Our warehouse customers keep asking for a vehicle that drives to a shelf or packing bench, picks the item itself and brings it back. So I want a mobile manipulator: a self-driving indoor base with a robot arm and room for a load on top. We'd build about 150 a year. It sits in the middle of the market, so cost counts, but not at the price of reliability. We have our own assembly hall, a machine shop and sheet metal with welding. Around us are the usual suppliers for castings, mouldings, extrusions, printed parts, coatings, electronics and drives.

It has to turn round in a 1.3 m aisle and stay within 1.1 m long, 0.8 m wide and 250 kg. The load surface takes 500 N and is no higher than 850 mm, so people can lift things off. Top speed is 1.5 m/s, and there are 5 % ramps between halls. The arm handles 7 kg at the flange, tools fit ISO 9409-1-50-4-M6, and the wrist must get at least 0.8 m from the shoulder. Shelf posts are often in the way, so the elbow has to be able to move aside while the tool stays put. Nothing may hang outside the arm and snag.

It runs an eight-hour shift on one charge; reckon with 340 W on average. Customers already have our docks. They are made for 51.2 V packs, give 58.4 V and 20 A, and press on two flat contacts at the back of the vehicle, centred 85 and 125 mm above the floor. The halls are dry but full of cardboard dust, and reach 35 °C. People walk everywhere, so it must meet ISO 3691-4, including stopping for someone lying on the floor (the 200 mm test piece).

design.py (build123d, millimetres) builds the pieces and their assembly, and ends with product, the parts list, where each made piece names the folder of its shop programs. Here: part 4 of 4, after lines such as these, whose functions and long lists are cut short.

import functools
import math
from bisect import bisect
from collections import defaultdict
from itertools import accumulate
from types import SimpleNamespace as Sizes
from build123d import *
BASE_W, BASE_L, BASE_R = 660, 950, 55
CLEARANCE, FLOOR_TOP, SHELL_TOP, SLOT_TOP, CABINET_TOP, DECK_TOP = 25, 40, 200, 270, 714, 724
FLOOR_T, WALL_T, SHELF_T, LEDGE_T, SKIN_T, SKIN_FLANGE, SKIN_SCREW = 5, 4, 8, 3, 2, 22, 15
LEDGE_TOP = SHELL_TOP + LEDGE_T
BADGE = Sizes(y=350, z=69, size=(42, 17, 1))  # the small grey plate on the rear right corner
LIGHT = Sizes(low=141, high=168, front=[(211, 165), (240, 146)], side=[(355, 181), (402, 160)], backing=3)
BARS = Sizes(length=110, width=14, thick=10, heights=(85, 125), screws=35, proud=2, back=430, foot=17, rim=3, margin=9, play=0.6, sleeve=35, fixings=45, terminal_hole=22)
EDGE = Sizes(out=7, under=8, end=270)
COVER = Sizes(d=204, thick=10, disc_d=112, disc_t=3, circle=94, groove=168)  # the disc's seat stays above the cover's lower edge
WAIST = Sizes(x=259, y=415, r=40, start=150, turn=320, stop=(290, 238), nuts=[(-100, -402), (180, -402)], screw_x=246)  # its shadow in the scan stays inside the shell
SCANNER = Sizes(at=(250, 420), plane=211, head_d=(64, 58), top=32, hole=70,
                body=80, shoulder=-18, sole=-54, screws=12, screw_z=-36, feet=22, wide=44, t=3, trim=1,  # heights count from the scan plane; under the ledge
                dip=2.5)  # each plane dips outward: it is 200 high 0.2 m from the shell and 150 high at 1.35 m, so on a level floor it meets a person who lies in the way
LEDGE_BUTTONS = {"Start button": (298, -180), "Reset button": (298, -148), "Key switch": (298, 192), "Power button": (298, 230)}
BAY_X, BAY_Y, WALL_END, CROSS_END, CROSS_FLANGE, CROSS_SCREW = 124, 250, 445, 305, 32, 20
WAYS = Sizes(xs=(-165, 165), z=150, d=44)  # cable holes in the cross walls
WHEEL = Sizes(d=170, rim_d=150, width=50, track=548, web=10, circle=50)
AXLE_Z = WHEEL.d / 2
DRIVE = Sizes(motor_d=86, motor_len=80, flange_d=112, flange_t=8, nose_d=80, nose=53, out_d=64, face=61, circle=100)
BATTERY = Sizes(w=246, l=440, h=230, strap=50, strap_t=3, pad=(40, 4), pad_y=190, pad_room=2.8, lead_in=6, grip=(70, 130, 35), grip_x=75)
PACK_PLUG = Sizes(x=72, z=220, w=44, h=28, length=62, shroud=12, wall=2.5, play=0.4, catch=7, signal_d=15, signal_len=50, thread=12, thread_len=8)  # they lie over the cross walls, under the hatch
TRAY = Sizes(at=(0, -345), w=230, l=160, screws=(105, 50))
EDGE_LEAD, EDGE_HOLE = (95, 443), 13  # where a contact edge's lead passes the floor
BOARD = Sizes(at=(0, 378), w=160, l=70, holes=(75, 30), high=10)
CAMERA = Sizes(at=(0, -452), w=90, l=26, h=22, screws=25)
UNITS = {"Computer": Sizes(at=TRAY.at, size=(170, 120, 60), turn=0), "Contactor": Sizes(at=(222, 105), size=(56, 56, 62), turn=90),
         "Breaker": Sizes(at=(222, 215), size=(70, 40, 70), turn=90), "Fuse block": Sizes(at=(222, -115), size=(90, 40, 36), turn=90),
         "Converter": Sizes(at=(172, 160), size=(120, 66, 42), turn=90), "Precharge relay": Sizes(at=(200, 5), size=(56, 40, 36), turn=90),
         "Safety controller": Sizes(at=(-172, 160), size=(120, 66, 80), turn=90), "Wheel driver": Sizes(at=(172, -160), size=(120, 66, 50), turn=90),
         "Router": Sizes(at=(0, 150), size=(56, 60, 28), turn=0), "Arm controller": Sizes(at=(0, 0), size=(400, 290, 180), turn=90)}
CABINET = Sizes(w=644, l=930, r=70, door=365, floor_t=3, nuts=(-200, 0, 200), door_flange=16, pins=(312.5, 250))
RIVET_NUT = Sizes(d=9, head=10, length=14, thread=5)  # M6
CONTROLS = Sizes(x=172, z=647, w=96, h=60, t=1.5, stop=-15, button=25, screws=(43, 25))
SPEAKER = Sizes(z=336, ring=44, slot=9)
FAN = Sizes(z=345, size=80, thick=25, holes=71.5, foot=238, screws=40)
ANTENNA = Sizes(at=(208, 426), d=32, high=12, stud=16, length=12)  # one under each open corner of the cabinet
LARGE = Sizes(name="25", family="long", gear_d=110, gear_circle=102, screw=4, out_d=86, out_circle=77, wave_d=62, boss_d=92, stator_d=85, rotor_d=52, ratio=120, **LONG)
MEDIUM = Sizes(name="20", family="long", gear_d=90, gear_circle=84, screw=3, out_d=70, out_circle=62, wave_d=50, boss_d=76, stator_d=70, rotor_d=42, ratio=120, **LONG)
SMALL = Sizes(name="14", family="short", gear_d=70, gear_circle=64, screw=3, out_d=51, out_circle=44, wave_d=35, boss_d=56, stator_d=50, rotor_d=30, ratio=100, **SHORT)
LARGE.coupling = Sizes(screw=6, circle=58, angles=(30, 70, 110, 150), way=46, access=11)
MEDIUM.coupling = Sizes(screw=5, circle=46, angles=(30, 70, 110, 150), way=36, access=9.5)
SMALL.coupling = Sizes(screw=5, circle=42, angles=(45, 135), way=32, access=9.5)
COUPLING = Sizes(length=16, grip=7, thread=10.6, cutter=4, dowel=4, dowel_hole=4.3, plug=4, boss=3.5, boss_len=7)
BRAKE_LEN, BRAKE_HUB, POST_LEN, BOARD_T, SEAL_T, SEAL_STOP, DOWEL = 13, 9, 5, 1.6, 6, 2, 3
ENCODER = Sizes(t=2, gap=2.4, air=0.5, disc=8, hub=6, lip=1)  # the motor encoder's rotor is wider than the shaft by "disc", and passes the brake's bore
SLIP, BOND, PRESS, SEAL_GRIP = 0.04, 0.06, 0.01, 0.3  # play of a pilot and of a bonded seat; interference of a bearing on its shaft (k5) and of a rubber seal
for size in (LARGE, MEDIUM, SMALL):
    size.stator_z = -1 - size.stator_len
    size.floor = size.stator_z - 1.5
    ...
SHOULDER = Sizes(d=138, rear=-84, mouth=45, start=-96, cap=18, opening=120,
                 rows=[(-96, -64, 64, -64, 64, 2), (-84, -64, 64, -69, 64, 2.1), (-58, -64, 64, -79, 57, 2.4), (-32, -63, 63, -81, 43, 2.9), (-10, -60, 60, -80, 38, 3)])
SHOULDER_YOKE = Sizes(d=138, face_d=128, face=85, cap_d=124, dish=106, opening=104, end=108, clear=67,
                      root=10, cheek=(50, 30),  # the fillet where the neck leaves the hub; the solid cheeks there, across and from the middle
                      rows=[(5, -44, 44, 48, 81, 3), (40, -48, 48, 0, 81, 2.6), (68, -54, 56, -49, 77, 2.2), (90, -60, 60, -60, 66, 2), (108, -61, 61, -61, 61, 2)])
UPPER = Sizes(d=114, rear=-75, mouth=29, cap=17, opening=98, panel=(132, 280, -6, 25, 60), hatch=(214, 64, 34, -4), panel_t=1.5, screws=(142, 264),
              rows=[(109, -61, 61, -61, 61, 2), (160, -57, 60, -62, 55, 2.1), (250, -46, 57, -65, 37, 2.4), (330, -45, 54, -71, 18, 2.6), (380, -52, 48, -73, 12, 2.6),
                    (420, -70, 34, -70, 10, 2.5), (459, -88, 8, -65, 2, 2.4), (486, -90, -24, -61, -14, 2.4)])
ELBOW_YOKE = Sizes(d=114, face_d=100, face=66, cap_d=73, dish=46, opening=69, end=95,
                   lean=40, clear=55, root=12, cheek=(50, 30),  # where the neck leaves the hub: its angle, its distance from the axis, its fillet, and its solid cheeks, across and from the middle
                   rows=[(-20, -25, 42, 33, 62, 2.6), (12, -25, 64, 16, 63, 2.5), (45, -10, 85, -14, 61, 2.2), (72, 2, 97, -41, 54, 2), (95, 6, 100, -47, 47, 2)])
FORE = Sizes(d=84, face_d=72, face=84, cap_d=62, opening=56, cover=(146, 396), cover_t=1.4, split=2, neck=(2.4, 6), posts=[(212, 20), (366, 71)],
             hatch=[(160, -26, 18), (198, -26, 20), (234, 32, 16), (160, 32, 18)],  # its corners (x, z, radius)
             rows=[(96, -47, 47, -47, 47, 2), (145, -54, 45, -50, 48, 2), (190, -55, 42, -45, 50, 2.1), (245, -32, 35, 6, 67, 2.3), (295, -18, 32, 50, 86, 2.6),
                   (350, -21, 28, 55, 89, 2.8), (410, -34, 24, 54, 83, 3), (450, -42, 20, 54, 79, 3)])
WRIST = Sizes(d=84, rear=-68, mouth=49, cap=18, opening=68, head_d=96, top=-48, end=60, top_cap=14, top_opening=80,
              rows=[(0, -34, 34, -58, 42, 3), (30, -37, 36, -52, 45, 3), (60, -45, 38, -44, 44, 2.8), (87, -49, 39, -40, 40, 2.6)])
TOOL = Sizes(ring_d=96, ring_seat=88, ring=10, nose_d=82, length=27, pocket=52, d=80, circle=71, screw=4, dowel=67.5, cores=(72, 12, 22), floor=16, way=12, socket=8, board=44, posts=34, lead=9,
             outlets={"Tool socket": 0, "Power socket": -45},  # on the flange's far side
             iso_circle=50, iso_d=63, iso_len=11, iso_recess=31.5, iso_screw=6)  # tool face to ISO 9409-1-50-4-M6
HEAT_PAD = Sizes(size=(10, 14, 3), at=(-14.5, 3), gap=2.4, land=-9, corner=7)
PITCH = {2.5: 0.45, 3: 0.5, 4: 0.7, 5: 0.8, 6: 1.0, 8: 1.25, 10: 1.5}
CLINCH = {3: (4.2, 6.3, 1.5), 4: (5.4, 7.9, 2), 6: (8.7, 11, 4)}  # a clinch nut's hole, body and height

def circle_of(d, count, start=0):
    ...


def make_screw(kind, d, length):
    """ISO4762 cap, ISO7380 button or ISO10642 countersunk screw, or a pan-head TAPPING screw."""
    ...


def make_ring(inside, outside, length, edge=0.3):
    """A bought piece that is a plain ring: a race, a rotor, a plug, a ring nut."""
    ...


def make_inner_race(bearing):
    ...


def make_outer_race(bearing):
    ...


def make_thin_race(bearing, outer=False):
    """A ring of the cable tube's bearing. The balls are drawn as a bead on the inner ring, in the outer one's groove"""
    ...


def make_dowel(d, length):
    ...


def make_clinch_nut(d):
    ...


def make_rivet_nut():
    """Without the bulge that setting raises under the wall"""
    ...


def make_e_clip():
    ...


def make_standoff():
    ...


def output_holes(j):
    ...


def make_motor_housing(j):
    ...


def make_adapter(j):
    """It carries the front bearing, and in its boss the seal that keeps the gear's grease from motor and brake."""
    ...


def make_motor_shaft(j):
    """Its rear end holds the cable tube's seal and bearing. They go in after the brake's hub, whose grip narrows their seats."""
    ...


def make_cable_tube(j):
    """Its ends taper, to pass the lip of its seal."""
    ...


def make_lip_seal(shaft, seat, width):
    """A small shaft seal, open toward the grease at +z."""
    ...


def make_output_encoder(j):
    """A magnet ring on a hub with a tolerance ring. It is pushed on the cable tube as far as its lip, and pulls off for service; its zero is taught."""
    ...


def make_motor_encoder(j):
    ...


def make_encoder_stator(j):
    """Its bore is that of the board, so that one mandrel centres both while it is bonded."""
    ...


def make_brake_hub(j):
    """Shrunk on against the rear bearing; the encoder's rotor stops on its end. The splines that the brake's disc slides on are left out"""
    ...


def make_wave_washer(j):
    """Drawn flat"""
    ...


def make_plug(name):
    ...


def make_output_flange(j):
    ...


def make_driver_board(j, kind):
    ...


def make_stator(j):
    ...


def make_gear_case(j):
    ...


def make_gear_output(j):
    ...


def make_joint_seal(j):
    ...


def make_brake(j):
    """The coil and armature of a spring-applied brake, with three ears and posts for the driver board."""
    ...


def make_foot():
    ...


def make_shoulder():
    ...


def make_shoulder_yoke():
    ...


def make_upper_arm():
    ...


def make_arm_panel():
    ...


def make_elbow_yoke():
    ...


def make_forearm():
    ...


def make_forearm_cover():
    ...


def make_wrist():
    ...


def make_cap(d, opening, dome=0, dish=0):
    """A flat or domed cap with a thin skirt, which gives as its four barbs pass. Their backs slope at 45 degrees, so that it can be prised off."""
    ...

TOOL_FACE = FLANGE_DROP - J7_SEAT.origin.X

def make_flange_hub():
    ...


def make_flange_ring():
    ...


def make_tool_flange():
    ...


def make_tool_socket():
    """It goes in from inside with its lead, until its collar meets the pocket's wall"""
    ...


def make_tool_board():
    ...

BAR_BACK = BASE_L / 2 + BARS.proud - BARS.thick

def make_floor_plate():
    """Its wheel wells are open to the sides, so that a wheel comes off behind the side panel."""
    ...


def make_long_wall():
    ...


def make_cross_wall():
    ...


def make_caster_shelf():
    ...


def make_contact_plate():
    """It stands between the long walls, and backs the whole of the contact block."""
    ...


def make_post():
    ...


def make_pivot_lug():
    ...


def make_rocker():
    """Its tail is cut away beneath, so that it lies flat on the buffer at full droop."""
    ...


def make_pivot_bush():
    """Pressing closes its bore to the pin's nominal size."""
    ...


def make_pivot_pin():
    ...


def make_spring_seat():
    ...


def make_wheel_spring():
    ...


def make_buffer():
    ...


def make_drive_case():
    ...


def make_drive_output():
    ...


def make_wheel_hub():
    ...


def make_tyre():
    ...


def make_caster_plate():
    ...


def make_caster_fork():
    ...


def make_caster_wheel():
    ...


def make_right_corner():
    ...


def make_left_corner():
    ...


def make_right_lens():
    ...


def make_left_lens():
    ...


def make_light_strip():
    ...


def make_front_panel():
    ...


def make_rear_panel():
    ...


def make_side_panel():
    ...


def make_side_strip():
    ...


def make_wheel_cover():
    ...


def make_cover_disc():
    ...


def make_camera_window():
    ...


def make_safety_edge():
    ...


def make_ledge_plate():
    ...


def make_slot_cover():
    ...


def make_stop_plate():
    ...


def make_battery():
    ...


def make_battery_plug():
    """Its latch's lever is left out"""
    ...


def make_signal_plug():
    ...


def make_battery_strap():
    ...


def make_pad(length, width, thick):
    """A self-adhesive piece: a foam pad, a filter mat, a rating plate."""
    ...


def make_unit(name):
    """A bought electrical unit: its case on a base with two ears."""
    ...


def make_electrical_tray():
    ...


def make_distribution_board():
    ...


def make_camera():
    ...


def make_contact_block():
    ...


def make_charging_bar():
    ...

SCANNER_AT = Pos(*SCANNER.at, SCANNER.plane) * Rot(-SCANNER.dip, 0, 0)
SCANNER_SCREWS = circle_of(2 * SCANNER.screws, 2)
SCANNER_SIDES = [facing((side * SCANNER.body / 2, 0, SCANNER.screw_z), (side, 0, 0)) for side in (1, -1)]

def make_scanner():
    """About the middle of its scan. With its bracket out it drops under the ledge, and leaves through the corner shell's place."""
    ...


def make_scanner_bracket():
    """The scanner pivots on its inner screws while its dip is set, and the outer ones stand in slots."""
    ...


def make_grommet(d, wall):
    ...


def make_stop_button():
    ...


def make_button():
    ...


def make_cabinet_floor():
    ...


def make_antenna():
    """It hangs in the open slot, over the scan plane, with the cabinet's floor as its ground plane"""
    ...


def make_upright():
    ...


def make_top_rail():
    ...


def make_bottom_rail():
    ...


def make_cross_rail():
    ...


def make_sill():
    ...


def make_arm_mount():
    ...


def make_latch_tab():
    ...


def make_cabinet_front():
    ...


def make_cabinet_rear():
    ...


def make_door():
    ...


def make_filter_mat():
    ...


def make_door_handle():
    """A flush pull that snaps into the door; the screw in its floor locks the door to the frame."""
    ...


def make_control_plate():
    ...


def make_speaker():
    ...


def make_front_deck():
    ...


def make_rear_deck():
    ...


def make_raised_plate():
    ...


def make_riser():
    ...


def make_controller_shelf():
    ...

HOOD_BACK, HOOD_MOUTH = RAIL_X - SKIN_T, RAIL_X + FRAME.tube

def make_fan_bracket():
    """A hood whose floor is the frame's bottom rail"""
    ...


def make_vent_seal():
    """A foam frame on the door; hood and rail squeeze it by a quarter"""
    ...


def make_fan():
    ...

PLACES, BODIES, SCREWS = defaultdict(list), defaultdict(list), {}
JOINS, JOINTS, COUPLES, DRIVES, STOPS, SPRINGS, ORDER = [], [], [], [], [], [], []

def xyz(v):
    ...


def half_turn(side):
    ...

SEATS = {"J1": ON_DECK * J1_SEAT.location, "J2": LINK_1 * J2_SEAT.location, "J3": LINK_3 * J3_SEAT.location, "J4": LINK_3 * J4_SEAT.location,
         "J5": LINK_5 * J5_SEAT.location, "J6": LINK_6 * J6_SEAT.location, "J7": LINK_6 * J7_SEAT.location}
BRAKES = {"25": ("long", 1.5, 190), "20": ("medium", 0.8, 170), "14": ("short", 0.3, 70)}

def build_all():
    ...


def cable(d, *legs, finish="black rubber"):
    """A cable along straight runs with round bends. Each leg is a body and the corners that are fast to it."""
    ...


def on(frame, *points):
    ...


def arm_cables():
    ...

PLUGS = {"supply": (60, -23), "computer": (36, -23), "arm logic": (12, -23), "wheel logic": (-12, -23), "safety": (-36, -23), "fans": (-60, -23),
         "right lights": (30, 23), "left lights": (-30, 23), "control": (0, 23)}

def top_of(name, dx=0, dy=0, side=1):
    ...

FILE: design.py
def base_cables():
    def run(d, start, z, *corners_, end, finish="black rubber"):
        """Up from start to the height z, along the corners there, and down to end."""
        return cable(d, ("base", start, (*start[:2], z), *[(*p, z) if len(p) == 2 else p for p in corners_], (*end[:2], z), end), finish=finish)

    socket_ = lambda name: (BOARD.at[0] + PLUGS[name][0], BOARD.at[1] + PLUGS[name][1], FLOOR_TOP + BOARD.high + BOARD_T)
    z, red, pack = WAYS.z, "red rubber", PACK_PLUG
    behind = BATTERY.l / 2 + pack.length
    breaker, contactor, safety = lambda dx, dy=0: top_of("Breaker", dx, dy), lambda dx, dy: top_of("Contactor", dx, dy), lambda dx, dy: top_of("Safety controller", dx, dy)
    computer, driver = lambda dx, dy=0: top_of("Computer", dx, dy), lambda side, dx, dy: top_of("Wheel driver", side * dx, dy, side)
    rear_face, inside = UNITS["Arm controller"].size[0] / 2, BASE_W / 2 - SKIN_T - LIGHT.backing - 2
    fuse = lambda dx, dy: top_of("Fuse block", dx, dy)
    cables = [cable(9, ("base", (pack.x, behind, pack.z), (pack.x, 362, pack.z), (pack.x, 362, 440), (*breaker(0, 25)[:2], 440), breaker(0, 25)), finish=red),
              run(9, breaker(0, -22), 380, end=contactor(0, 16), finish=red), run(9, contactor(0, -16), 372, end=fuse(0, 35), finish=red),
              run(9, breaker(-14, 0), 396, end=fuse(-14, 35), finish=red),
              *[cable(5, ("base", (side * 8 - pack.x, behind, pack.z), (side * 8 - pack.x, 345, pack.z), (side * BARS.screws, 385, h), (side * BARS.screws, BAR_BACK - BARS.sleeve - 4.8, h)), finish=colour)
                for side, h, colour in zip((-1, 1), BARS.heights, (red, "black rubber"))],
              cable(6, ("base", fuse(-12, 10), (*fuse(-12, 10)[:2], 380), (UNITS["Arm controller"].size[1] / 2, fuse(-12, 10)[1], 380)), finish=red),
              cable(6, ("base", fuse(12, -35), (*fuse(12, -35)[:2], 350), (115, -350, 350), (115, -350, z + 12), (159, -305, z + 12), (*driver(1, -13, -52)[:2], z + 12), driver(1, -13, -52)), finish=red),
              cable(6, ("base", fuse(-4, -35), (*fuse(-4, -35)[:2], 332), (175, -245, 332), (-120, -245, 332), (-120, -366, 332), (-120, -366, z + 12), (-159, -335, z + 12), (*driver(-1, -13, -52)[:2], z + 12),
                        driver(-1, -13, -52)), finish=red),
              cable(5, ("base", fuse(-14, -15), (*fuse(-14, -15)[:2], 355), (180, -110, 355), (180, 270, 355), (115, 364, 355), (115, 364, z - 9), (159, 305, z - 9), (*top_of("Converter", -13, 52)[:2], z - 9),
                        top_of("Converter", -13, 52)), finish=red),
              run(5, top_of("Converter", 0, 52), z, (172, 355), end=socket_("supply"), finish=red),
              run(4, socket_("safety"), z - 8, (-160, 355), end=safety(12, 50)),
              run(5, socket_("computer"), z - 2, (-20, 318), (-168, 318), (-168, -300), (-78, -300), end=computer(-78)),
              run(3, socket_("control"), z + 12, (-170, 401), (-170, -370), end=computer(-78, -25)),
              cable(3, ("base", safety(0, 50), (*safety(0, 50)[:2], z - 6), (-172, 372, z - 6), (-100, 372, z + 30), (-100, 372, 425), (120, 300, 425), (*contactor(16, 0)[:2], 425), contactor(16, 0)))]
    router, antenna = lambda x: (x, -BAY_Y - WALL_T - UNITS["Router"].size[2], 135), lambda side, up: (side * ANTENNA.at[0], side * ANTENNA.at[1], SLOT_TOP - CABINET.floor_t + ANTENNA.length + up)
    cables += [cable(3, ("base", router(-18), (-18, -360, 135), (-60, -360, 305), antenna(-1, 26), antenna(-1, 0))),
               cable(3, ("base", router(18), (18, -310, 135), (165, -310, z - 4), (165, 320, z - 4), (122, 345, z + 15), (122, 345, 305), antenna(1, 26), antenna(1, 0)))]
    cables += [cable(8, ("base", driver(side, 14, 52), (*driver(side, 14, 52)[:2], 172)), (f"{name} rocker", (side * 186, 0, 172), (side * 186, 0, AXLE_Z + DRIVE.motor_d / 2)), finish="orange rubber")
               for side, name in ((1, "right"), (-1, "left"))]
    for side, name in ((1, "right lights"), (-1, "left lights")):
        lamp, high, fan = BASE_L / 2 - BASE_R - 40, LIGHT.low + 16, side * (HOOD_BACK - FAN.thick / 2)
        cables += [cable(3, ("base", socket_(name), (*socket_(name)[:2], high), (side * 180, lamp - 14, high), (side * 300, lamp - 4, high), (side * inside, lamp - 4, high))),
                   cable(3, ("base", (side * inside, lamp - 8, high), (side * 290, lamp - 8, high), (side * 176, 335, high), (side * 176, -335, high), (side * 290, -lamp + 8, high), (side * inside, -lamp + 8, high))),
                   run(4, driver(side, 0, -52), z - 8, (side * 172, -290), end=computer(side * 78, 45)),  # CAN
                   cable(3, ("base", socket_("fans"), (*socket_("fans")[:2], 300), (side * 160, 340, 400), (side * 160, 60, 412), (fan, 22, 412), (fan, 22, FAN.z + FAN.size / 2)))]
    scanner = lambda side, dx=0, dz=0: on(half_turn(side) * SCANNER_AT, (dx, -SCANNER.body / 2, SCANNER.screw_z - 2 + dz))[0]
    stop = lambda side: (side * (WAIST.x + CONTROLS.t - 36), side * WAIST.stop[0], WAIST.stop[1])
    front_stop = (CONTROLS.x + CONTROLS.stop, 36 - CONTROLS.t - CABINET.l / 2, CONTROLS.z)
    arm_button = (CONTROLS.x + CONTROLS.button, 26 - CONTROLS.t - CABINET.l / 2, CONTROLS.z)
    cables += [
        cable(4, ("base", safety(6, 35), (*safety(6, 35)[:2], z + 6), (-166, 345, z + 6), (-100, 345, 175), (250, 345, 175), scanner(1))),
        cable(4, ("base", safety(6, -35), (*safety(6, -35)[:2], z + 6), (-166, -345, z + 6), (-250, -345, 175), scanner(-1))),
        cable(3, ("base", safety(14, 20), (*safety(14, 20)[:2], z), (-158, 310, z), (-110, 325, z + 20), (-110, 325, 238), (120, 325, 238), (165, 268, 238), (216, 268, 238), (216, 290, 238), stop(1))),
        cable(3, ("base", safety(14, -20), (*safety(14, -20)[:2], z), (-158, -310, z), (-110, -325, z + 20), (-110, -325, 238), (-165, -268, 238), (-216, -268, 238), (-216, -290, 238), stop(-1))),
        cable(3, ("base", safety(14, -45), (*safety(14, -45)[:2], z - 5), (-158, -310, z - 5), (-100, -350, z + 20), (-100, -350, 560), (front_stop[0], -390, CONTROLS.z), front_stop)),
        cable(3, ("base", (100, -rear_face, 420), (100, -300, 420), (arm_button[0], -390, CONTROLS.z), arm_button)),
        cable(5, ("base", computer(78, 0), (*computer(78, 0)[:2], 380), (78, -rear_face, 380)), finish="green rubber"),  # Ethernet
        cable(3, ("base", computer(78, -20), (*computer(78, -20)[:2], SPEAKER.z), (0, -395, SPEAKER.z), (0, SKIN_T + 26 - CABINET.l / 2, SPEAKER.z))),
        run(4, computer(78, -45), 125, (10, -390), end=(10, CAMERA.at[1], FLOOR_TOP + CAMERA.h)),
        cable(4, ("base", computer(-78, 25), (*computer(-78, 25)[:2], z), (0, -320, z), (0, -BAY_Y - WALL_T - UNITS["Router"].size[2], z)), finish="green rubber")]
    for side in (1, -1):
        x, y = -side * EDGE_LEAD[0], side * (EDGE_LEAD[1] - 1)
        cables.append(cable(3, ("base", safety(0, side * 20), (*safety(0, side * 20)[:2], z + 2), (-172, side * 320, z + 2), (x, side * 400, z + 2), (x, y, z + 2),
                                (x, y, CLEARANCE + 3), (x, side * (BASE_L / 2 - EDGE.under), CLEARANCE + 3))))
    start, reset, key, power = [Vector(x, y, LEDGE_TOP - 26) for x, y in LEDGE_BUTTONS.values()]
    key_release, key_signal = tuple(key + (0, -4)), tuple(key + (0, 4))
    green, yellow, signal = "green rubber", "yellow rubber", lambda dx, out=0: (pack.x + dx, pack.thread_len - pack.shroud - pack.signal_len - BATTERY.l / 2 - out, pack.z)
    cables += [
        run(3, tuple(reset), 160, end=tuple(start + (0, 4))),
        run(3, tuple(start + (0, -4)), z + 12, (265, -228), (172, -228), (170, -322), (-163, -322), end=safety(9, -10)),  # start and reset
        run(3, safety(-10, 45), z + 9, (-172, 235), (-172, 332), (170, 332), (170, 165), (270, 165), end=key_signal),  # the key's second contact
        run(3, key_release, 156, (315, 150), (315, -110), (230, -140), end=driver(1, 22, 0)),  # brake release
        run(4, driver(1, -22, 0), z - 13, (163, -225), (163, -312), (-163, -312), (-163, -225), end=driver(-1, -22, 0)),  # brake release and 24 V, looped on
        run(4, socket_("wheel logic"), z - 1, (-152, 340), (-152, -100), end=driver(-1, -22, 30), finish=red),
        cable(5, ("base", socket_("arm logic"), (*socket_("arm logic")[:2], 380), (PLUGS["arm logic"][0], rear_face, 380)), finish=red),
        cable(3, ("base", power, (power.X, power.Y, 145), (318, 195, 145), (318, -234, 145), (176, -234, 145), (176, -305, z), (*signal(2, 35)[:2], z), signal(2, 35), signal(2))),
        cable(3, ("base", signal(-2), signal(-2, 35), computer(signal(-2)[0], signal(-2, 35)[1] - TRAY.at[1]))),  # the battery's CAN
        # Safe torque off, stop request and wheel speed; the arm's emergency and protective stops
        run(5, safety(-2, -54), z + 7, (-174, -100), end=driver(-1, 2, 30), finish=yellow),
        run(5, safety(22, -54), z + 9, (-157, 60), (-157, -332), (157, -332), (157, -200), end=driver(1, 2, 30), finish=yellow),
        cable(5, ("base", safety(22, 54), (*safety(22, 54)[:2], z + 11), (-160, 240, z + 11), (-160, 300, z + 11), (-80, 350, z + 11), (-80, 350, 400), (-80, rear_face, 400)), finish=yellow),
        # The precharge relay bridges the contactor; its coil's cores run on from the contactor's lead
        run(4, contactor(-14, 14), 362, end=top_of("Precharge relay", 0, 18), finish=red), run(4, top_of("Precharge relay", 0, -18), 340, end=fuse(12, 35), finish=red),
        run(3, contactor(16, -8), 352, end=top_of("Precharge relay", 12, 0)),
        # Ethernet: the safety controller's state and field set, and both scans
        run(4, safety(-8, -30), z - 4, (-177, 60), (-177, -360), end=computer(-78, -12), finish=green),
        cable(4, ("base", computer(-78, -45), (*computer(-78, -45)[:2], 186), (-150, -355, 186), (-238, -355, 186), scanner(-1, -12, 11)), finish=green),
        cable(4, ("base", computer(78, 25), (*computer(78, 25)[:2], z + 2), (152, -300, z + 2), (152, 320, z + 2), (175, 362, 186), (238, 362, 186), scanner(1, -12, 11)), finish=green)]
    return cables


# ---------------------------------------------------------------- what is made, and what is bought
def made(material, finish, *names):
    return {name: {"folder": name.lower().replace(" ", "_"), "material": material, "finish": finish} for name in names}


def bought(text, grams, finish, material="steel", **more):
    return {"bought": text, "grams": grams, "finish": finish, "material": material, **more}


def tapped(d, points, z0, z1, pitch=None, male=False, at=Plane.XY):
    return [{"male": male, "d": d, "pitch": pitch or PITCH[d], "from": xyz(at.from_local_coords((x, y, z0))), "to": xyz(at.from_local_coords((x, y, z1)))} for x, y in points]

def piece_list():
    black, white, silver, blue, cyan = "#1c1c1e paint", "#e6e6e8 paint", "#c6c7cb paint", "#3d3f72 paint", "#14e6f5 plastic"
    pieces = {
        **made("mild steel S235", black, "Floor plate", "Long wall", "Cross wall", "Caster shelf", "Contact plate", "Post", "Pivot lug", "Battery strap", "Cabinet floor",
               "Upright", "Top rail", "Bottom rail", "Cross rail", "Sill", "Arm mount", "Latch tab"), **made("structural steel S355", black, "Ledge plate"),
        **made("steel DC01", white, "Right corner", "Left corner", "Front panel", "Rear panel", "Side panel"), **made("steel DC01", "#2a2a2e paint", "Slot cover"),
        **made("galvanised steel DX51D", "zinc steel", "Electrical tray", "Controller shelf", "Fan bracket"),
        **made("aluminium 5052-H32", white, "Cabinet front", "Cabinet rear", "Door"), **made("aluminium 5052-H32", "aluminium", "Scanner bracket"), **made("aluminium 5052-H32", "#55555e paint", "Cover disc"),
        **made("aluminium 6061-T6", "#38383a paint", "Front deck", "Rear deck", "Raised plate"), **made("aluminium 6061-T6", black, "Riser"),
        **made("aluminium 6061-T6", "aluminium", "Rocker", "Wheel hub", "Flange hub",
               *[f"{piece} {j.name}" for piece in ("Motor housing", "Adapter", "Output flange") for j in (LARGE, MEDIUM, SMALL)]),
        **made("aluminium 7075-T6", "chrome", "Tool flange"), **made("stainless steel 304", "stainless steel", "Control plate", "Stop plate", "Cable tube long", "Cable tube short"),
        **made("alloy steel 42CrMo4", "steel", "Motor shaft long", "Motor shaft short"), **made("alloy steel 42CrMo4", "blackened steel", "Pivot pin"), **made("phosphor bronze", "bronze", "Pivot bush"),
        **made("acetal (POM)", "white plastic", "Spring seat"), **made("spring steel", "blackened steel", "Wheel spring"), **made("copper", "nickel", "Charging bar"), **made("acrylic", "#14142a plastic", "Camera window"),
        **made("aluminium A356", silver, "Foot", "Shoulder", "Shoulder yoke", "Upper arm", "Elbow yoke", "Forearm", "Wrist"),  # aged to T6 before milling
        **made("PA12", silver, "Shoulder rear cap", "Elbow rear cap", "Wrist rear cap", "Wrist cap"), **made("PA12", "#5f6088 paint", "Shoulder cap", "Elbow cap"),
        **made("PA12", blue, "Wrist top cap", "Arm panel", "Forearm cover", "Flange ring"), **made("PA12", "#46464c paint", "Wheel cover"), **made("acetal (POM)", "black plastic", "Contact block"),
        **made("acrylic", "black plastic", "Side strip"), **made("resin", cyan, "Right lens", "Left lens"), **made("FR4", "green plastic", "Driver board long", "Driver board elbow", "Driver board short", "Tool board", "Distribution board"),
        **{name: {"bought": f"{kind} {'' if kind == 'TAPPING' else 'M'}{d}x{length}"} for name, (kind, d, length) in SCREWS.items()},
        **{f"Dowel {size}": {"bought": f"ISO2338 {size}"} for size in ("3x8", "4x8", "6x12")}, **{f"Clinch nut M{d}": {"bought": f"CLINCH M{d}"} for d in CLINCH}, "Pin clip": {"bought": "DIN6799 12"},
        "Rivet nut": bought("countersunk blind rivet nut M6", 3, "zinc steel", threads=tapped(6, [(0, 0)], -RIVET_NUT.thread, -RIVET_NUT.length)), "Washer M4": {"bought": "ISO7089 M4"},
        "Terminal sleeve": bought("brass spacer 7 x 4.3 x 35", 7, "nickel", "brass"), "Battery pad": bought("polyurethane foam pad 40 x 40 x 4, self-adhesive", 2, "black plastic", "foam"),
        "Rating plate": bought("blank rating plate 42 x 17, self-adhesive", 2, "#9c9aae paint", "aluminium"),
        "Antenna": bought("puck antenna 2.4 and 5 GHz for a metal face, with stud M16 and lead", 30, "black plastic", "ABS", threads=tapped(ANTENNA.stud, [(0, 0)], 0, -ANTENNA.length, 1, True)),
        "Battery plug": bought("latching battery plug, two poles, 80 V 50 A, keyed for load or charge", 60, "dark grey plastic", "PC"),
        "Signal plug": bought("cable plug M12, 5 poles", 20, "black plastic", "PA6", threads=tapped(PACK_PLUG.thread, [(0, 0)], 0, PACK_PLUG.thread_len, 1)),
        "Standoff": bought("hexagon standoff M3 x 10, male and female", 2, "brass", "brass", threads=tapped(3, [(0, 0)], 0, -FLOOR_T, male=True) + tapped(3, [(0, 0)], BOARD.high, BOARD.high - 6)),
        "Grommet": bought("snap bushing for a hole of 44", 4, "black plastic", "PA6"), "Floor grommet": bought("snap bushing for a hole of 13", 1, "black plastic", "PA6"),
        "Buffer": bought("rubber buffer 20 x 12 with stud M6", 8, "black rubber", "rubber", threads=tapped(6, [(0, 0)], 0, -FLOOR_T, male=True)),
        **{name: bought("swivel caster 75 x 30, polyurethane, 150 kg", grams, finish) for name, grams, finish in (("Caster plate", 260, "zinc steel"), ("Caster fork", 420, "zinc steel"), ("Caster wheel", 260, "#55555a rubber"))},
        "Wheel drive": bought("wheel drive 48 V 400 W, brushless motor with planetary gearbox 20:1, encoder and brake", 3600, "black paint"),
        "Wheel drive output": bought("wheel drive 48 V 400 W, brushless motor with planetary gearbox 20:1, encoder and brake", 700, "steel", threads=tapped(6, circle_of(WHEEL.circle, 6), DRIVE.face, DRIVE.face - 12)),
        "Tyre": bought("band tyre 170 x 50 x 150, polyurethane on a steel band", 620, "#4a4a4c rubber"),
        "Battery": bought("lithium iron phosphate battery 51.2 V 70 Ah with protection, thermistors, fuse, CAN, an input for the power button and a charge port that is dead until docked", 33000, "#25405f paint",
                          threads=tapped(PACK_PLUG.thread, [(PACK_PLUG.x, PACK_PLUG.z - FLOOR_TOP)], 0, PACK_PLUG.shroud, 1, True, Plane.XZ.offset(BATTERY.l / 2))),
        "Computer": bought("fanless industrial computer 24 V 40 W with inertial sensor, CAN and six Ethernet ports", 1500, "dark grey paint", "aluminium"),
        "Router": bought("wireless router 5 W with two antenna ports, powered over Ethernet", 150, "dark grey plastic", "ABS"),
        "Contactor": bought("safety contactor, two poles, 80 V 100 A, coil 24 V, with mirror contact", 430, "black plastic", "PA6"),
        "Precharge relay": bought("precharge relay 80 V 10 A with a resistor of 22 ohm and mirror contact, coil 24 V", 140, "black plastic", "PA6"), "Breaker": bought("circuit breaker, two poles, 80 V 50 A", 300, "light grey plastic", "PA6"),
        "Fuse block": bought("covered fuse block 80 V, four ways: 20, 15, 15 and 7.5 A", 120, "black plastic", "PA6"),
        "Converter": bought("DC converter 48 V to 24 V 240 W", 520, "aluminium", "aluminium"), "Safety controller": bought("safety controller 24 V 6 W, two channels, with speed monitor and Ethernet", 450, "yellow plastic", "PC"),
        "Wheel driver": bought("servo driver 48 V 15 A, 30 A peak, with safe torque off, encoder output, brake release input and a 24 V supply for logic and brake", 480, "dark grey paint", "aluminium"),
        "Arm controller": bought("arm controller 48 V 15 A, 30 A peak, with safety board, brake resistor, a slow 15 A fuse for the arm and a 24 V supply for its logic", 11000, "dark grey paint"),
        "Scanner": bought("safety laser scanner, type 3, PL d, 24 V 6 W, 270 degrees, with Ethernet", 500, "#4a1418 plastic", "PC",
                          threads=[thread for side in SCANNER_SIDES for thread in tapped(4, SCANNER_SCREWS, 0, -8, at=side)]),
        "Depth camera": bought("depth camera, USB, 2 W", 75, "black plastic", "aluminium", threads=tapped(4, circle_of(2 * CAMERA.screws, 2), 0, 7)),
        "Safety edge": bought("safety contact edge 15 x 15, self-adhesive, bent to shape", 220, "#2a2a2a rubber", "rubber"), "Light strip": bought("LED strip 24 V 2 W, cyan", 8, cyan, "PVC"),
        "Fan": bought("fan 80 x 25, 24 V 2 W, 70 m3/h free", 85, "black plastic", "PBT-GF30"), "Filter mat": bought("air filter mat with self-adhesive rim", 6, "dark grey plastic", "foam"),
        "Vent seal": bought("soft foam strip 12 x 20, self-adhesive", 10, "dark grey plastic", "foam"), "Speaker": bought("speaker 68 mm, 8 ohm 5 W", 110, "black plastic"),
        "Door handle": bought("snap-in flush pull 100 x 34", 18, "#f2f2f2 plastic", "ABS"),
        "Tool socket": bought("tool socket M8, 8 poles, 30 V 1.5 A each, with lead", 8, "nickel", "brass"), "Power socket": bought("tool socket M8, 4 poles, 30 V 4 A each, with lead", 8, "nickel", "brass"),
        "Sealing plug": bought("sealing plug 12 x 8", 1, "black plastic", "PA6"), "Thermal pad": bought("soft thermal pad 10 x 14 x 3, 5 W/mK, insulating, self-adhesive", 0.9, "#8c96a8 rubber", "silicone"),
        **{f"Hole plug {j.coupling.access}": bought(f"push-in plug for a hole of {j.coupling.access}, silver grey", 0.4, "#c6c7cb rubber", "TPE") for j in (LARGE, MEDIUM)},
        **{name: bought(f"{text} with its header", grams, finish, "PA6") for name, text, grams, finish in (
            ("Arm plug", "XT30 plug, 15 A, 30 A peak, upright,", 2, "yellow plastic"), ("Arm plug flat", "XT30 plug, 15 A, 30 A peak, angled,", 2, "yellow plastic"),
            ("Wrist plug", "Nano-Fit plug, 2 poles, 8 A, upright,", 1, "black plastic"), ("Wrist plug flat", "Nano-Fit plug, 2 poles, 8 A, angled,", 1, "black plastic"), ("CAN plug", "SH plug, 2 poles,", 0.1, "white plastic"),
            ("Motor plug long", "Micro-Fit plug, 6 poles, 8.5 A each,", 2, "black plastic"), ("Motor plug short", "Micro-Fit plug, 3 poles, 8.5 A each,", 1, "black plastic"))},
        "Stop button": bought("emergency stop button 22 mm, two break contacts", 45, "#d01818 plastic", "PA6", threads=tapped(22, [(0, 0)], 0, -36, 1, True)),
        **{name: bought(f"{text} 16 mm, 24 V", 18, finish, "brass", threads=tapped(16, [(0, 0)], 0, -26, 1, True)) for name, text, finish in (
            ("Start button", "green push button", "#14a08c plastic"), ("Reset button", "yellow push button", "#e0b020 plastic"), ("Key switch", "brake release key switch with two contacts,", "chrome"),
            ("Power button", "red latching push button", "#c82814 plastic"), ("Arm button", "steel push button", "chrome"))},
        **{f"Ring nut M{d}": bought(f"ring nut M{d} x 1", 3, "nickel", "brass", threads=tapped(d, [(0, 0)], 0, 4, 1)) for d in (16, 22)}}
    for j, torque, (stator, rotor), (case, output, wave) in ((LARGE, 1.8, (430, 130), (560, 480, 190)), (MEDIUM, 0.9, (270, 85), (330, 310, 110)), (SMALL, 0.3, (110, 35), (170, 130, 45))):
        motor, gear = f"frameless motor {j.stator_d} x {j.stator_len}, 48 V, {torque} N m", f"strain wave gear size {j.name}, {j.ratio}:1, hat type with sealed crossed roller bearing"
        pieces |= {f"Stator {j.name}": bought(motor, stator, "copper"), f"Rotor {j.name}": bought(motor, rotor, "nickel"), f"Gear case {j.name}": bought(gear, case, "steel"),
                   f"Gear output {j.name}": bought(gear, output, "steel", threads=tapped(j.screw, output_holes(j), j.face, j.face - 8)), f"Wave generator {j.name}": bought(gear, wave, "steel"),
                   f"Joint seal {j.name}": bought(f"shaft seal {j.boss_d} x {j.gear_d + 2} x {SEAL_T}", round(j.gear_d / 5), "black rubber", "rubber NBR")}
    for name, torque, grams in BRAKES.values():
        brake = f"spring-applied brake {torque} N m, 48 V 5 W"
        pieces |= {f"Brake {name}": bought(brake, grams, "blackened steel"), f"Brake hub {name}": bought(brake, grams // 5, "steel")}
    for j, number, thin in ((LARGE, 6805, 6702), (SMALL, 6803, 6700)):
        sizes = lambda part: " x ".join(map(str, part[:3]))
        encoder = f"inductive absolute ring encoder {j.shaft[1] + ENCODER.disc} x {j.shaft[1]}, 5 V, SPI, as rotor and potted stator with lead and plug"
        pieces |= {f"{end} {race} race {j.family}": {"bought": f"BEARING {number}"} for end in ("Front", "Rear") for race in ("inner", "outer")}
        pieces |= {f"Tube {race} race {j.family}": bought(f"ball bearing {thin}-2RS, {sizes(j.tube_bearing)}", j.tube[0] / 10, "steel") for race in ("inner", "outer")}
        pieces |= {f"{name} {j.family}": bought(f"shaft seal {sizes(seal)}", round(seal[1] / 20, 1), "black rubber", "rubber NBR") for name, seal in (("Shaft seal", j.shaft_seal), ("Tube seal", j.tube_seal))}
        pieces |= {f"Wave washer {j.family}": bought(f"wave washer for a bearing of {j.rear[1]}, 1.8 high when free, 40 N as fitted", 0.5, "blackened steel", "spring steel", flexible=True),
                   f"Motor encoder {j.family}": bought(encoder, 2, "chrome", "aluminium"), f"Encoder stator {j.family}": bought(encoder, 2, "black plastic", "FR4"),
                   f"Output encoder {j.family}": bought(f"two-pole magnetic encoder ring {j.magnet_d} x {j.tube[0]} on a push-on hub with tolerance ring", j.magnet_d // 5, "dark grey plastic", "aluminium")}
    return pieces


def copies(name, piece):
    return [where * piece for where in PLACES[name]]


if __name__ == "__main__":
    build_all()
    assembly = Compound(children=[
        *copies("Floor plate", make_floor_plate()),  # Floor plate
        *copies("Long wall", make_long_wall()),  # Long wall
        *copies("Cross wall", make_cross_wall()),  # Cross wall
        *copies("Caster shelf", make_caster_shelf()),  # Caster shelf
        *copies("Contact plate", make_contact_plate()),  # Contact plate
        *copies("Post", make_post()),  # Post
        *copies("Pivot lug", make_pivot_lug()),  # Pivot lug
        *copies("Clinch nut M6", make_clinch_nut(6)),  # Clinch nut M6
        *copies("Grommet", make_grommet(WAYS.d, WALL_T)),  # Grommet
        *copies("Floor grommet", make_grommet(EDGE_HOLE, FLOOR_T)),  # Floor grommet
        *copies("Caster plate", make_caster_plate()),  # Caster plate
        *copies("Caster fork", make_caster_fork()),  # Caster fork
        *copies("Caster wheel", make_caster_wheel()),  # Caster wheel
        *copies("Rocker", make_rocker()),  # Rocker
        *copies("Pivot bush", make_pivot_bush()),  # Pivot bush
        *copies("Spring seat", make_spring_seat()),  # Spring seat
        *copies("Wheel drive", make_drive_case()),  # Wheel drive
        *copies("Wheel drive output", make_drive_output()),  # Wheel drive output
        *copies("Wheel hub", make_wheel_hub()),  # Wheel hub
        *copies("Tyre", make_tyre()),  # Tyre
        *copies("Buffer", make_buffer()),  # Buffer
        *copies("Pin clip", make_e_clip()),  # Pin clip
        *copies("Wheel spring", make_wheel_spring()),  # Wheel spring
        *copies("Pivot pin", make_pivot_pin()),  # Pivot pin
        *copies("Battery strap", make_battery_strap()),  # Battery strap
        *copies("Battery pad", make_pad(BATTERY.pad[0], *BATTERY.pad)),  # Battery pad
        *copies("Battery", make_battery()),  # Battery
        *copies("Battery plug", make_battery_plug()),  # Battery plug
        *copies("Signal plug", make_signal_plug()),  # Signal plug
        *copies("Converter", make_unit("Converter")),  # Converter
        *copies("Safety controller", make_unit("Safety controller")),  # Safety controller
        *copies("Wheel driver", make_unit("Wheel driver")),  # Wheel driver
        *copies("Electrical tray", make_electrical_tray()),  # Electrical tray
        *copies("Computer", make_unit("Computer")),  # Computer
        *copies("Router", make_unit("Router")),  # Router
        *copies("Standoff", make_standoff()),  # Standoff
        *copies("Distribution board", make_distribution_board()),  # Distribution board
        *copies("Depth camera", make_camera()),  # Depth camera
        *copies("Contact block", make_contact_block()),  # Contact block
        *copies("Charging bar", make_charging_bar()),  # Charging bar
        *copies("Terminal sleeve", make_ring(4.3, 7, BARS.sleeve)),  # Terminal sleeve
        *copies("Washer M4", make_ring(4.3, 9, 0.8, 0)),  # Washer M4
        *copies("Scanner bracket", make_scanner_bracket()),  # Scanner bracket
        *copies("Scanner", make_scanner()),  # Scanner
        *copies("Right corner", make_right_corner()),  # Right corner
        *copies("Right lens", make_right_lens()),  # Right lens
        *copies("Light strip", make_light_strip()),  # Light strip
        *copies("Clinch nut M4", make_clinch_nut(4)),  # Clinch nut M4
        *copies("Left corner", make_left_corner()),  # Left corner
        *copies("Left lens", make_left_lens()),  # Left lens
        *copies("Side panel", make_side_panel()),  # Side panel
        *copies("Side strip", make_side_strip()),  # Side strip
        *copies("Rating plate", make_pad(*BADGE.size)),  # Rating plate
        *copies("Wheel cover", make_wheel_cover()),  # Wheel cover
        *copies("Cover disc", make_cover_disc()),  # Cover disc
        *copies("Front panel", make_front_panel()),  # Front panel
        *copies("Camera window", make_camera_window()),  # Camera window
        *copies("Antenna", make_antenna()),  # Antenna
        *copies("Rear panel", make_rear_panel()),  # Rear panel
        *copies("Safety edge", make_safety_edge()),  # Safety edge
        *copies("Ledge plate", make_ledge_plate()),  # Ledge plate
        *copies("Start button", make_button()),  # Start button
        *copies("Ring nut M16", make_ring(16, 20, 4)),  # Ring nut M16
        *copies("Reset button", make_button()),  # Reset button
        *copies("Key switch", make_button()),  # Key switch
        *copies("Power button", make_button()),  # Power button
        *copies("Slot cover", make_slot_cover()),  # Slot cover
        *copies("Stop plate", make_stop_plate()),  # Stop plate
        *copies("Stop button", make_stop_button()),  # Stop button
        *copies("Ring nut M22", make_ring(22, 28, 4)),  # Ring nut M22
        *copies("Cabinet floor", make_cabinet_floor()),  # Cabinet floor
        *copies("Upright", make_upright()),  # Upright
        *copies("Bottom rail", make_bottom_rail()),  # Bottom rail
        *copies("Top rail", make_top_rail()),  # Top rail
        *copies("Sill", make_sill()),  # Sill
        *copies("Cross rail", make_cross_rail()),  # Cross rail
        *copies("Arm mount", make_arm_mount()),  # Arm mount
        *copies("Latch tab", make_latch_tab()),  # Latch tab
        *copies("Dowel 4x8", make_dowel(4, 8)),  # Dowel 4x8
        *copies("Rivet nut", make_rivet_nut()),  # Rivet nut
        *copies("Cabinet front", make_cabinet_front()),  # Cabinet front
        *copies("Clinch nut M3", make_clinch_nut(3)),  # Clinch nut M3
        *copies("Control plate", make_control_plate()),  # Control plate
        *copies("Arm button", make_button()),  # Arm button
        *copies("Speaker", make_speaker()),  # Speaker
        *copies("Cabinet rear", make_cabinet_rear()),  # Cabinet rear
        *copies("Controller shelf", make_controller_shelf()),  # Controller shelf
        *copies("Arm controller", make_unit("Arm controller")),  # Arm controller
        *copies("Breaker", make_unit("Breaker")),  # Breaker
        *copies("Contactor", make_unit("Contactor")),  # Contactor
        *copies("Precharge relay", make_unit("Precharge relay")),  # Precharge relay
        *copies("Fuse block", make_unit("Fuse block")),  # Fuse block
        *copies("Fan bracket", make_fan_bracket()),  # Fan bracket
        *copies("Fan", make_fan()),  # Fan
        *copies("Front deck", make_front_deck()),  # Front deck
        *copies("Rear deck", make_rear_deck()),  # Rear deck
        *copies("Raised plate", make_raised_plate()),  # Raised plate
        *copies("Door", make_door()),  # Door
        *copies("Filter mat", make_filter_mat()),  # Filter mat
        *copies("Vent seal", make_vent_seal()),  # Vent seal
        *copies("Door handle", make_door_handle()),  # Door handle
        *copies("Dowel 6x12", make_dowel(6, 12)),  # Dowel 6x12
        *copies("Foot", make_foot()),  # Foot
        *copies("Shoulder", make_shoulder()),  # Shoulder
        *copies("Shoulder yoke", make_shoulder_yoke()),  # Shoulder yoke
        *copies("Upper arm", make_upper_arm()),  # Upper arm
        *copies("Elbow yoke", make_elbow_yoke()),  # Elbow yoke
        *copies("Forearm", make_forearm()),  # Forearm
        *copies("Wrist", make_wrist()),  # Wrist
        *copies("Motor housing 25", make_motor_housing(LARGE)),  # Motor housing 25
        *copies("Stator 25", make_stator(LARGE)),  # Stator 25
        *copies("Adapter 25", make_adapter(LARGE)),  # Adapter 25
        *copies("Motor shaft long", make_motor_shaft(LARGE)),  # Motor shaft long
        *copies("Rotor 25", make_ring(LARGE.shaft[2], LARGE.rotor_d, LARGE.stator_len)),  # Rotor 25
        *copies("Front inner race long", make_inner_race(LARGE.front)),  # Front inner race long
        *copies("Front outer race long", make_outer_race(LARGE.front)),  # Front outer race long
        *copies("Rear inner race long", make_inner_race(LARGE.rear)),  # Rear inner race long
        *copies("Rear outer race long", make_outer_race(LARGE.rear)),  # Rear outer race long
        *copies("Gear case 25", make_gear_case(LARGE)),  # Gear case 25
        *copies("Gear output 25", make_gear_output(LARGE)),  # Gear output 25
        *copies("Wave generator 25", make_ring(LARGE.shaft[5], LARGE.wave_d, LARGE.wave[1] - LARGE.wave[0])),  # Wave generator 25
        *copies("Brake long", make_brake(LARGE)),  # Brake long
        *copies("Brake hub long", make_brake_hub(LARGE)),  # Brake hub long
        *copies("Brake medium", make_brake(MEDIUM)),  # Brake medium
        *copies("Brake hub medium", make_brake_hub(MEDIUM)),  # Brake hub medium
        *copies("Wave washer long", make_wave_washer(LARGE)),  # Wave washer long
        *copies("Shaft seal long", make_lip_seal(*LARGE.shaft_seal)),  # Shaft seal long
        *copies("Tube seal long", make_lip_seal(*LARGE.tube_seal)),  # Tube seal long
        *copies("Tube inner race long", make_thin_race(LARGE.tube_bearing)),  # Tube inner race long
        *copies("Tube outer race long", make_thin_race(LARGE.tube_bearing, outer=True)),  # Tube outer race long
        *copies("Encoder stator long", make_encoder_stator(LARGE)),  # Encoder stator long
        *copies("Dowel 3x8", make_dowel(3, 8)),  # Dowel 3x8
        *copies("Motor encoder long", make_motor_encoder(LARGE)),  # Motor encoder long
        *copies("Driver board long", make_driver_board(LARGE, "long")),  # Driver board long
        *copies("Driver board elbow", make_driver_board(MEDIUM, "elbow")),  # Driver board elbow
        *copies("Cable tube long", make_cable_tube(LARGE)),  # Cable tube long
        *copies("Output encoder long", make_output_encoder(LARGE)),  # Output encoder long
        *copies("Output flange 25", make_output_flange(LARGE)),  # Output flange 25
        *copies("Joint seal 25", make_joint_seal(LARGE)),  # Joint seal 25
        *copies("Motor housing 20", make_motor_housing(MEDIUM)),  # Motor housing 20
        *copies("Stator 20", make_stator(MEDIUM)),  # Stator 20
        *copies("Adapter 20", make_adapter(MEDIUM)),  # Adapter 20
        *copies("Rotor 20", make_ring(MEDIUM.shaft[2], MEDIUM.rotor_d, MEDIUM.stator_len)),  # Rotor 20
        *copies("Gear case 20", make_gear_case(MEDIUM)),  # Gear case 20
        *copies("Gear output 20", make_gear_output(MEDIUM)),  # Gear output 20
        *copies("Wave generator 20", make_ring(MEDIUM.shaft[5], MEDIUM.wave_d, MEDIUM.wave[1] - MEDIUM.wave[0])),  # Wave generator 20
        *copies("Output flange 20", make_output_flange(MEDIUM)),  # Output flange 20
        *copies("Joint seal 20", make_joint_seal(MEDIUM)),  # Joint seal 20
        *copies("Motor housing 14", make_motor_housing(SMALL)),  # Motor housing 14
        *copies("Stator 14", make_stator(SMALL)),  # Stator 14
        *copies("Adapter 14", make_adapter(SMALL)),  # Adapter 14
        *copies("Motor shaft short", make_motor_shaft(SMALL)),  # Motor shaft short
        *copies("Rotor 14", make_ring(SMALL.shaft[2], SMALL.rotor_d, SMALL.stator_len)),  # Rotor 14
        *copies("Front inner race short", make_inner_race(SMALL.front)),  # Front inner race short
        *copies("Front outer race short", make_outer_race(SMALL.front)),  # Front outer race short
        *copies("Rear inner race short", make_inner_race(SMALL.rear)),  # Rear inner race short
        *copies("Rear outer race short", make_outer_race(SMALL.rear)),  # Rear outer race short
        *copies("Gear case 14", make_gear_case(SMALL)),  # Gear case 14
        *copies("Gear output 14", make_gear_output(SMALL)),  # Gear output 14
        *copies("Wave generator 14", make_ring(SMALL.shaft[5], SMALL.wave_d, SMALL.wave[1] - SMALL.wave[0])),  # Wave generator 14
        *copies("Brake short", make_brake(SMALL)),  # Brake short
        *copies("Brake hub short", make_brake_hub(SMALL)),  # Brake hub short
        *copies("Wave washer short", make_wave_washer(SMALL)),  # Wave washer short
        *copies("Shaft seal short", make_lip_seal(*SMALL.shaft_seal)),  # Shaft seal short
        *copies("Tube seal short", make_lip_seal(*SMALL.tube_seal)),  # Tube seal short
        *copies("Tube inner race short", make_thin_race(SMALL.tube_bearing)),  # Tube inner race short
        *copies("Tube outer race short", make_thin_race(SMALL.tube_bearing, outer=True)),  # Tube outer race short
        *copies("Encoder stator short", make_encoder_stator(SMALL)),  # Encoder stator short
        *copies("Motor encoder short", make_motor_encoder(SMALL)),  # Motor encoder short
        *copies("Driver board short", make_driver_board(SMALL, "short")),  # Driver board short
        *copies("Cable tube short", make_cable_tube(SMALL)),  # Cable tube short
        *copies("Output encoder short", make_output_encoder(SMALL)),  # Output encoder short
        *copies("Output flange 14", make_output_flange(SMALL)),  # Output flange 14
        *copies("Joint seal 14", make_joint_seal(SMALL)),  # Joint seal 14
        *copies("Flange hub", make_flange_hub()),  # Flange hub
        *copies("Flange ring", make_flange_ring()),  # Flange ring
        *copies("Tool flange", make_tool_flange()),  # Tool flange
        *copies("Tool socket", make_tool_socket()),  # Tool socket
        *copies("Power socket", make_tool_socket()),  # Power socket
        *copies("Hole plug 11", make_ring(0, LARGE.coupling.access + SEAL_GRIP, COUPLING.plug)),  # Hole plug 11
        *copies("Hole plug 9.5", make_ring(0, MEDIUM.coupling.access + SEAL_GRIP, COUPLING.plug)),  # Hole plug 9.5
        *copies("Tool board", make_tool_board()),  # Tool board
        *copies("Sealing plug", make_ring(0, TOOL.way - BOND, 8)),  # Sealing plug
        *copies("Thermal pad", make_pad(*HEAT_PAD.size)),  # Thermal pad
        *copies("Arm plug", make_plug("Arm plug")),  # Arm plug
        *copies("Arm plug flat", make_plug("Arm plug flat")),  # Arm plug flat
        *copies("Wrist plug", make_plug("Wrist plug")),  # Wrist plug
        *copies("Wrist plug flat", make_plug("Wrist plug flat")),  # Wrist plug flat
        *copies("CAN plug", make_plug("CAN plug")),  # CAN plug
        *copies("Motor plug long", make_plug("Motor plug long")),  # Motor plug long
        *copies("Motor plug short", make_plug("Motor plug short")),  # Motor plug short
        *copies("Riser", make_riser()),  # Riser
        *copies("Arm panel", make_arm_panel()),  # Arm panel
        *copies("Forearm cover", make_forearm_cover()),  # Forearm cover
        *copies("Shoulder rear cap", make_cap(SHOULDER.d, SHOULDER.opening, SHOULDER.cap)),  # Shoulder rear cap
        *copies("Shoulder cap", make_cap(SHOULDER_YOKE.cap_d, SHOULDER_YOKE.opening, 0, SHOULDER_YOKE.dish)),  # Shoulder cap
        *copies("Elbow rear cap", make_cap(UPPER.d, UPPER.opening, UPPER.cap)),  # Elbow rear cap
        *copies("Elbow cap", make_cap(ELBOW_YOKE.cap_d, ELBOW_YOKE.opening, 0, ELBOW_YOKE.dish)),  # Elbow cap
        *copies("Wrist cap", make_cap(FORE.cap_d, FORE.opening)),  # Wrist cap
        *copies("Wrist rear cap", make_cap(WRIST.d, WRIST.opening, WRIST.cap)),  # Wrist rear cap
        *copies("Wrist top cap", make_cap(WRIST.head_d, WRIST.top_opening, WRIST.top_cap)),  # Wrist top cap
        *copies("Cap screw M8x12", make_screw("ISO4762", 8, 12)),  # Cap screw M8x12
        *copies("Cap screw M6x20", make_screw("ISO4762", 6, 20)),  # Cap screw M6x20
        *copies("Cap screw M6x12", make_screw("ISO4762", 6, 12)),  # Cap screw M6x12
        *copies("Button screw M4x8", make_screw("ISO7380", 4, 8)),  # Button screw M4x8
        *copies("Button screw M4x6", make_screw("ISO7380", 4, 6)),  # Button screw M4x6
        *copies("Button screw M4x10", make_screw("ISO7380", 4, 10)),  # Button screw M4x10
        *copies("Button screw M3x6", make_screw("ISO7380", 3, 6)),  # Button screw M3x6
        *copies("Cap screw M4x40", make_screw("ISO4762", 4, 40)),  # Cap screw M4x40
        *copies("Cap screw M5x25", make_screw("ISO4762", 5, 25)),  # Cap screw M5x25
        *copies("Cap screw M5x10", make_screw("ISO4762", 5, 10)),  # Cap screw M5x10
        *copies("Tapping screw 2.9x9.5", make_screw("TAPPING", 2.9, 9.5)),  # Tapping screw 2.9x9.5
        *copies("Button screw M6x12", make_screw("ISO7380", 6, 12)),  # Button screw M6x12
        *copies("Cap screw M10x30", make_screw("ISO4762", 10, 30)),  # Cap screw M10x30
        *copies("Button screw M5x12", make_screw("ISO7380", 5, 12)),  # Button screw M5x12
        *copies("Button screw M4x30", make_screw("ISO7380", 4, 30)),  # Button screw M4x30
        *copies("Countersunk screw M6x25", make_screw("ISO10642", 6, 25)),  # Countersunk screw M6x25
        *copies("Countersunk screw M4x16", make_screw("ISO10642", 4, 16)),  # Countersunk screw M4x16
        *copies("Countersunk screw M5x20", make_screw("ISO10642", 5, 20)),  # Countersunk screw M5x20
        *copies("Cap screw M3x25", make_screw("ISO4762", 3, 25)),  # Cap screw M3x25
        *copies("Cap screw M4x16", make_screw("ISO4762", 4, 16)),  # Cap screw M4x16
        *copies("Cap screw M4x35", make_screw("ISO4762", 4, 35)),  # Cap screw M4x35
        *copies("Cap screw M3x16", make_screw("ISO4762", 3, 16)),  # Cap screw M3x16
        *copies("Cap screw M3x35", make_screw("ISO4762", 3, 35)),  # Cap screw M3x35
        *copies("Cap screw M2.5x25", make_screw("ISO4762", 2.5, 25)),  # Cap screw M2.5x25
        *copies("Cap screw M3x30", make_screw("ISO4762", 3, 30)),  # Cap screw M3x30
        *copies("Countersunk screw M8x50", make_screw("ISO10642", 8, 50)),  # Countersunk screw M8x50
        *copies("Cap screw M6x16", make_screw("ISO4762", 6, 16)),  # Cap screw M6x16
        *copies("Cap screw M5x16", make_screw("ISO4762", 5, 16)),  # Cap screw M5x16
        *copies("Cap screw M4x25", make_screw("ISO4762", 4, 25)),  # Cap screw M4x25
        *copies("Button screw M3x5", make_screw("ISO7380", 3, 5)),  # Button screw M3x5
        *copies("Cap screw M3x12", make_screw("ISO4762", 3, 12)),  # Cap screw M3x12
    ])

    # Rails: 51.2 V from the battery through the 50 A breaker and the contactor to the fuse block: 20 A for the arm controller, 15 A for each wheel driver.
    # The precharge relay fills the drives' capacitors through 22 ohm, 2.7 A at most, before the contactor closes. The bars charge the battery with 58.4 V 20 A.
    # The fuse block's fourth way, 7.5 A, lies before the contactor and feeds the converter: 24 V 10 A, of which 7 A go through the distribution board to computer, safety controller
    # with scanners, lights, fans, the arm controller's logic and the wheel drivers' logic and brakes. The left fan draws air in through its door's mat and hood, and the right one blows it out.
    # The power button switches the battery's own output, and so everything; the battery reports its charge to the computer by CAN.
    # Stops: buttons, scanners and contact edges end at the safety controller, whose yellow leads reach both wheel drivers and the arm controller with two channels each.
    # A scanner's field makes the drives ramp down and stand, with arm and tool powered. A button or edge ramps them down, then sets safe torque off and drops the contactor.
    # The field reaches 0.6 m ahead at least, where the plane is 182 high, and 1.5 m at full speed, for a stop of 1.15 m: forward braking lightens the wheels on their rockers.
    # Both scanners, the safety controller, the arm controller and the router each have an Ethernet lead to the computer. The router has a coaxial lead to each antenna.
    # Each wheel driver feeds motor, encoder and brake through one hybrid cable. The key lifts both wheel brakes from 24 V with the contactor open, and its second contact keeps the torque off.
    # Without power the arm's brakes slip at 170 N on the outstretched flange.
    # The arm's leads take 48 V and CAN from board to board: 1.5 mm2 behind the controller's 15 A fuse as far as J4, and 0.5 mm2 behind that board's 7 A fuse from there on.
    # Each is plugged to its board before the cartridge goes in; the first is then fed down through the deck, and plugs into the arm controller.
    # Each board drives its stator and brake, reads the motor's encoder through a plugged lead, and the output's ring by its field.
    # The tool board makes 24 V 3 A, switched: the power socket takes it on two contacts each way behind a 4 A fuse, and the 8-pole socket's supply has a 1 A fuse of its own.
    product = {
        "name": "Mobile manipulator with a seven-axis arm",
        "yearly": 150,
        "pieces": piece_list(),
        "bodies": BODIES,
        "joins": JOINS,  # glue is retaining compound on round seats and foam tape on flat ones; the screws of arm and running gear get thread locker, and the gears' flanges sealant
        "joints": JOINTS,
        "stops": STOPS,
        "couples": COUPLES,
        "drives": DRIVES,
        "springs": SPRINGS,
        "rolls": {"along": [0, -1, 0], "wheels": [["right wheel", "Tyre-1"], ["left wheel", "Tyre-2"], *[[f"caster {k}", f"Caster wheel-{k}"] for k in (1, 2, 3, 4)]]},
        "tools": [{"on": "Tool flange-1", "at": xyz(on(SEATS["J7"], (0, 0, TOOL_FACE))[0]), "payload_kg": 7}],
        "cables": base_cables() + arm_cables(),
        "order": ORDER,
        "carries": [{"on": ["Raised plate-1"], "newtons": 500}],
        "spec": {"size": [BASE_L + 2 * EDGE.out, BASE_W + 2 * COVER.thick + 6, None], "volts": 51.2, "watts": 340, "run_hours": 8, "mates": [["Tool flange-1", "PCD 50"]],
                 "grams": 231000},
        "show": [{"move": {"roll": 500}, "seconds": 1.5}, {"light": True, "seconds": 0.3},
                 {"move": {"J1": -150, "J2": 5, "J3": 25, "J4": 10, "J5": -25, "J6": -15, "J7": 90}, "seconds": 2.4},
                 {"move": {"J1": -165, "J2": -25, "J3": 0, "J4": 5, "J5": 0, "J6": 20, "J7": 170}, "seconds": 0.8},
                 {"move": {"J1": -80, "J2": 25, "J3": -30, "J4": -10, "J5": 30, "J6": -15, "J7": 0}, "seconds": 1.4},
                 {"move": {"J1": -5, "J2": -12, "J3": 0, "J4": -14, "J5": 0, "J6": 26, "J7": -40}, "seconds": 1.2},
                 {"move": {"J1": 0, "J2": 0, "J4": 0, "J6": 0, "J7": 0, "roll": 0}, "seconds": 1.2}],
    }
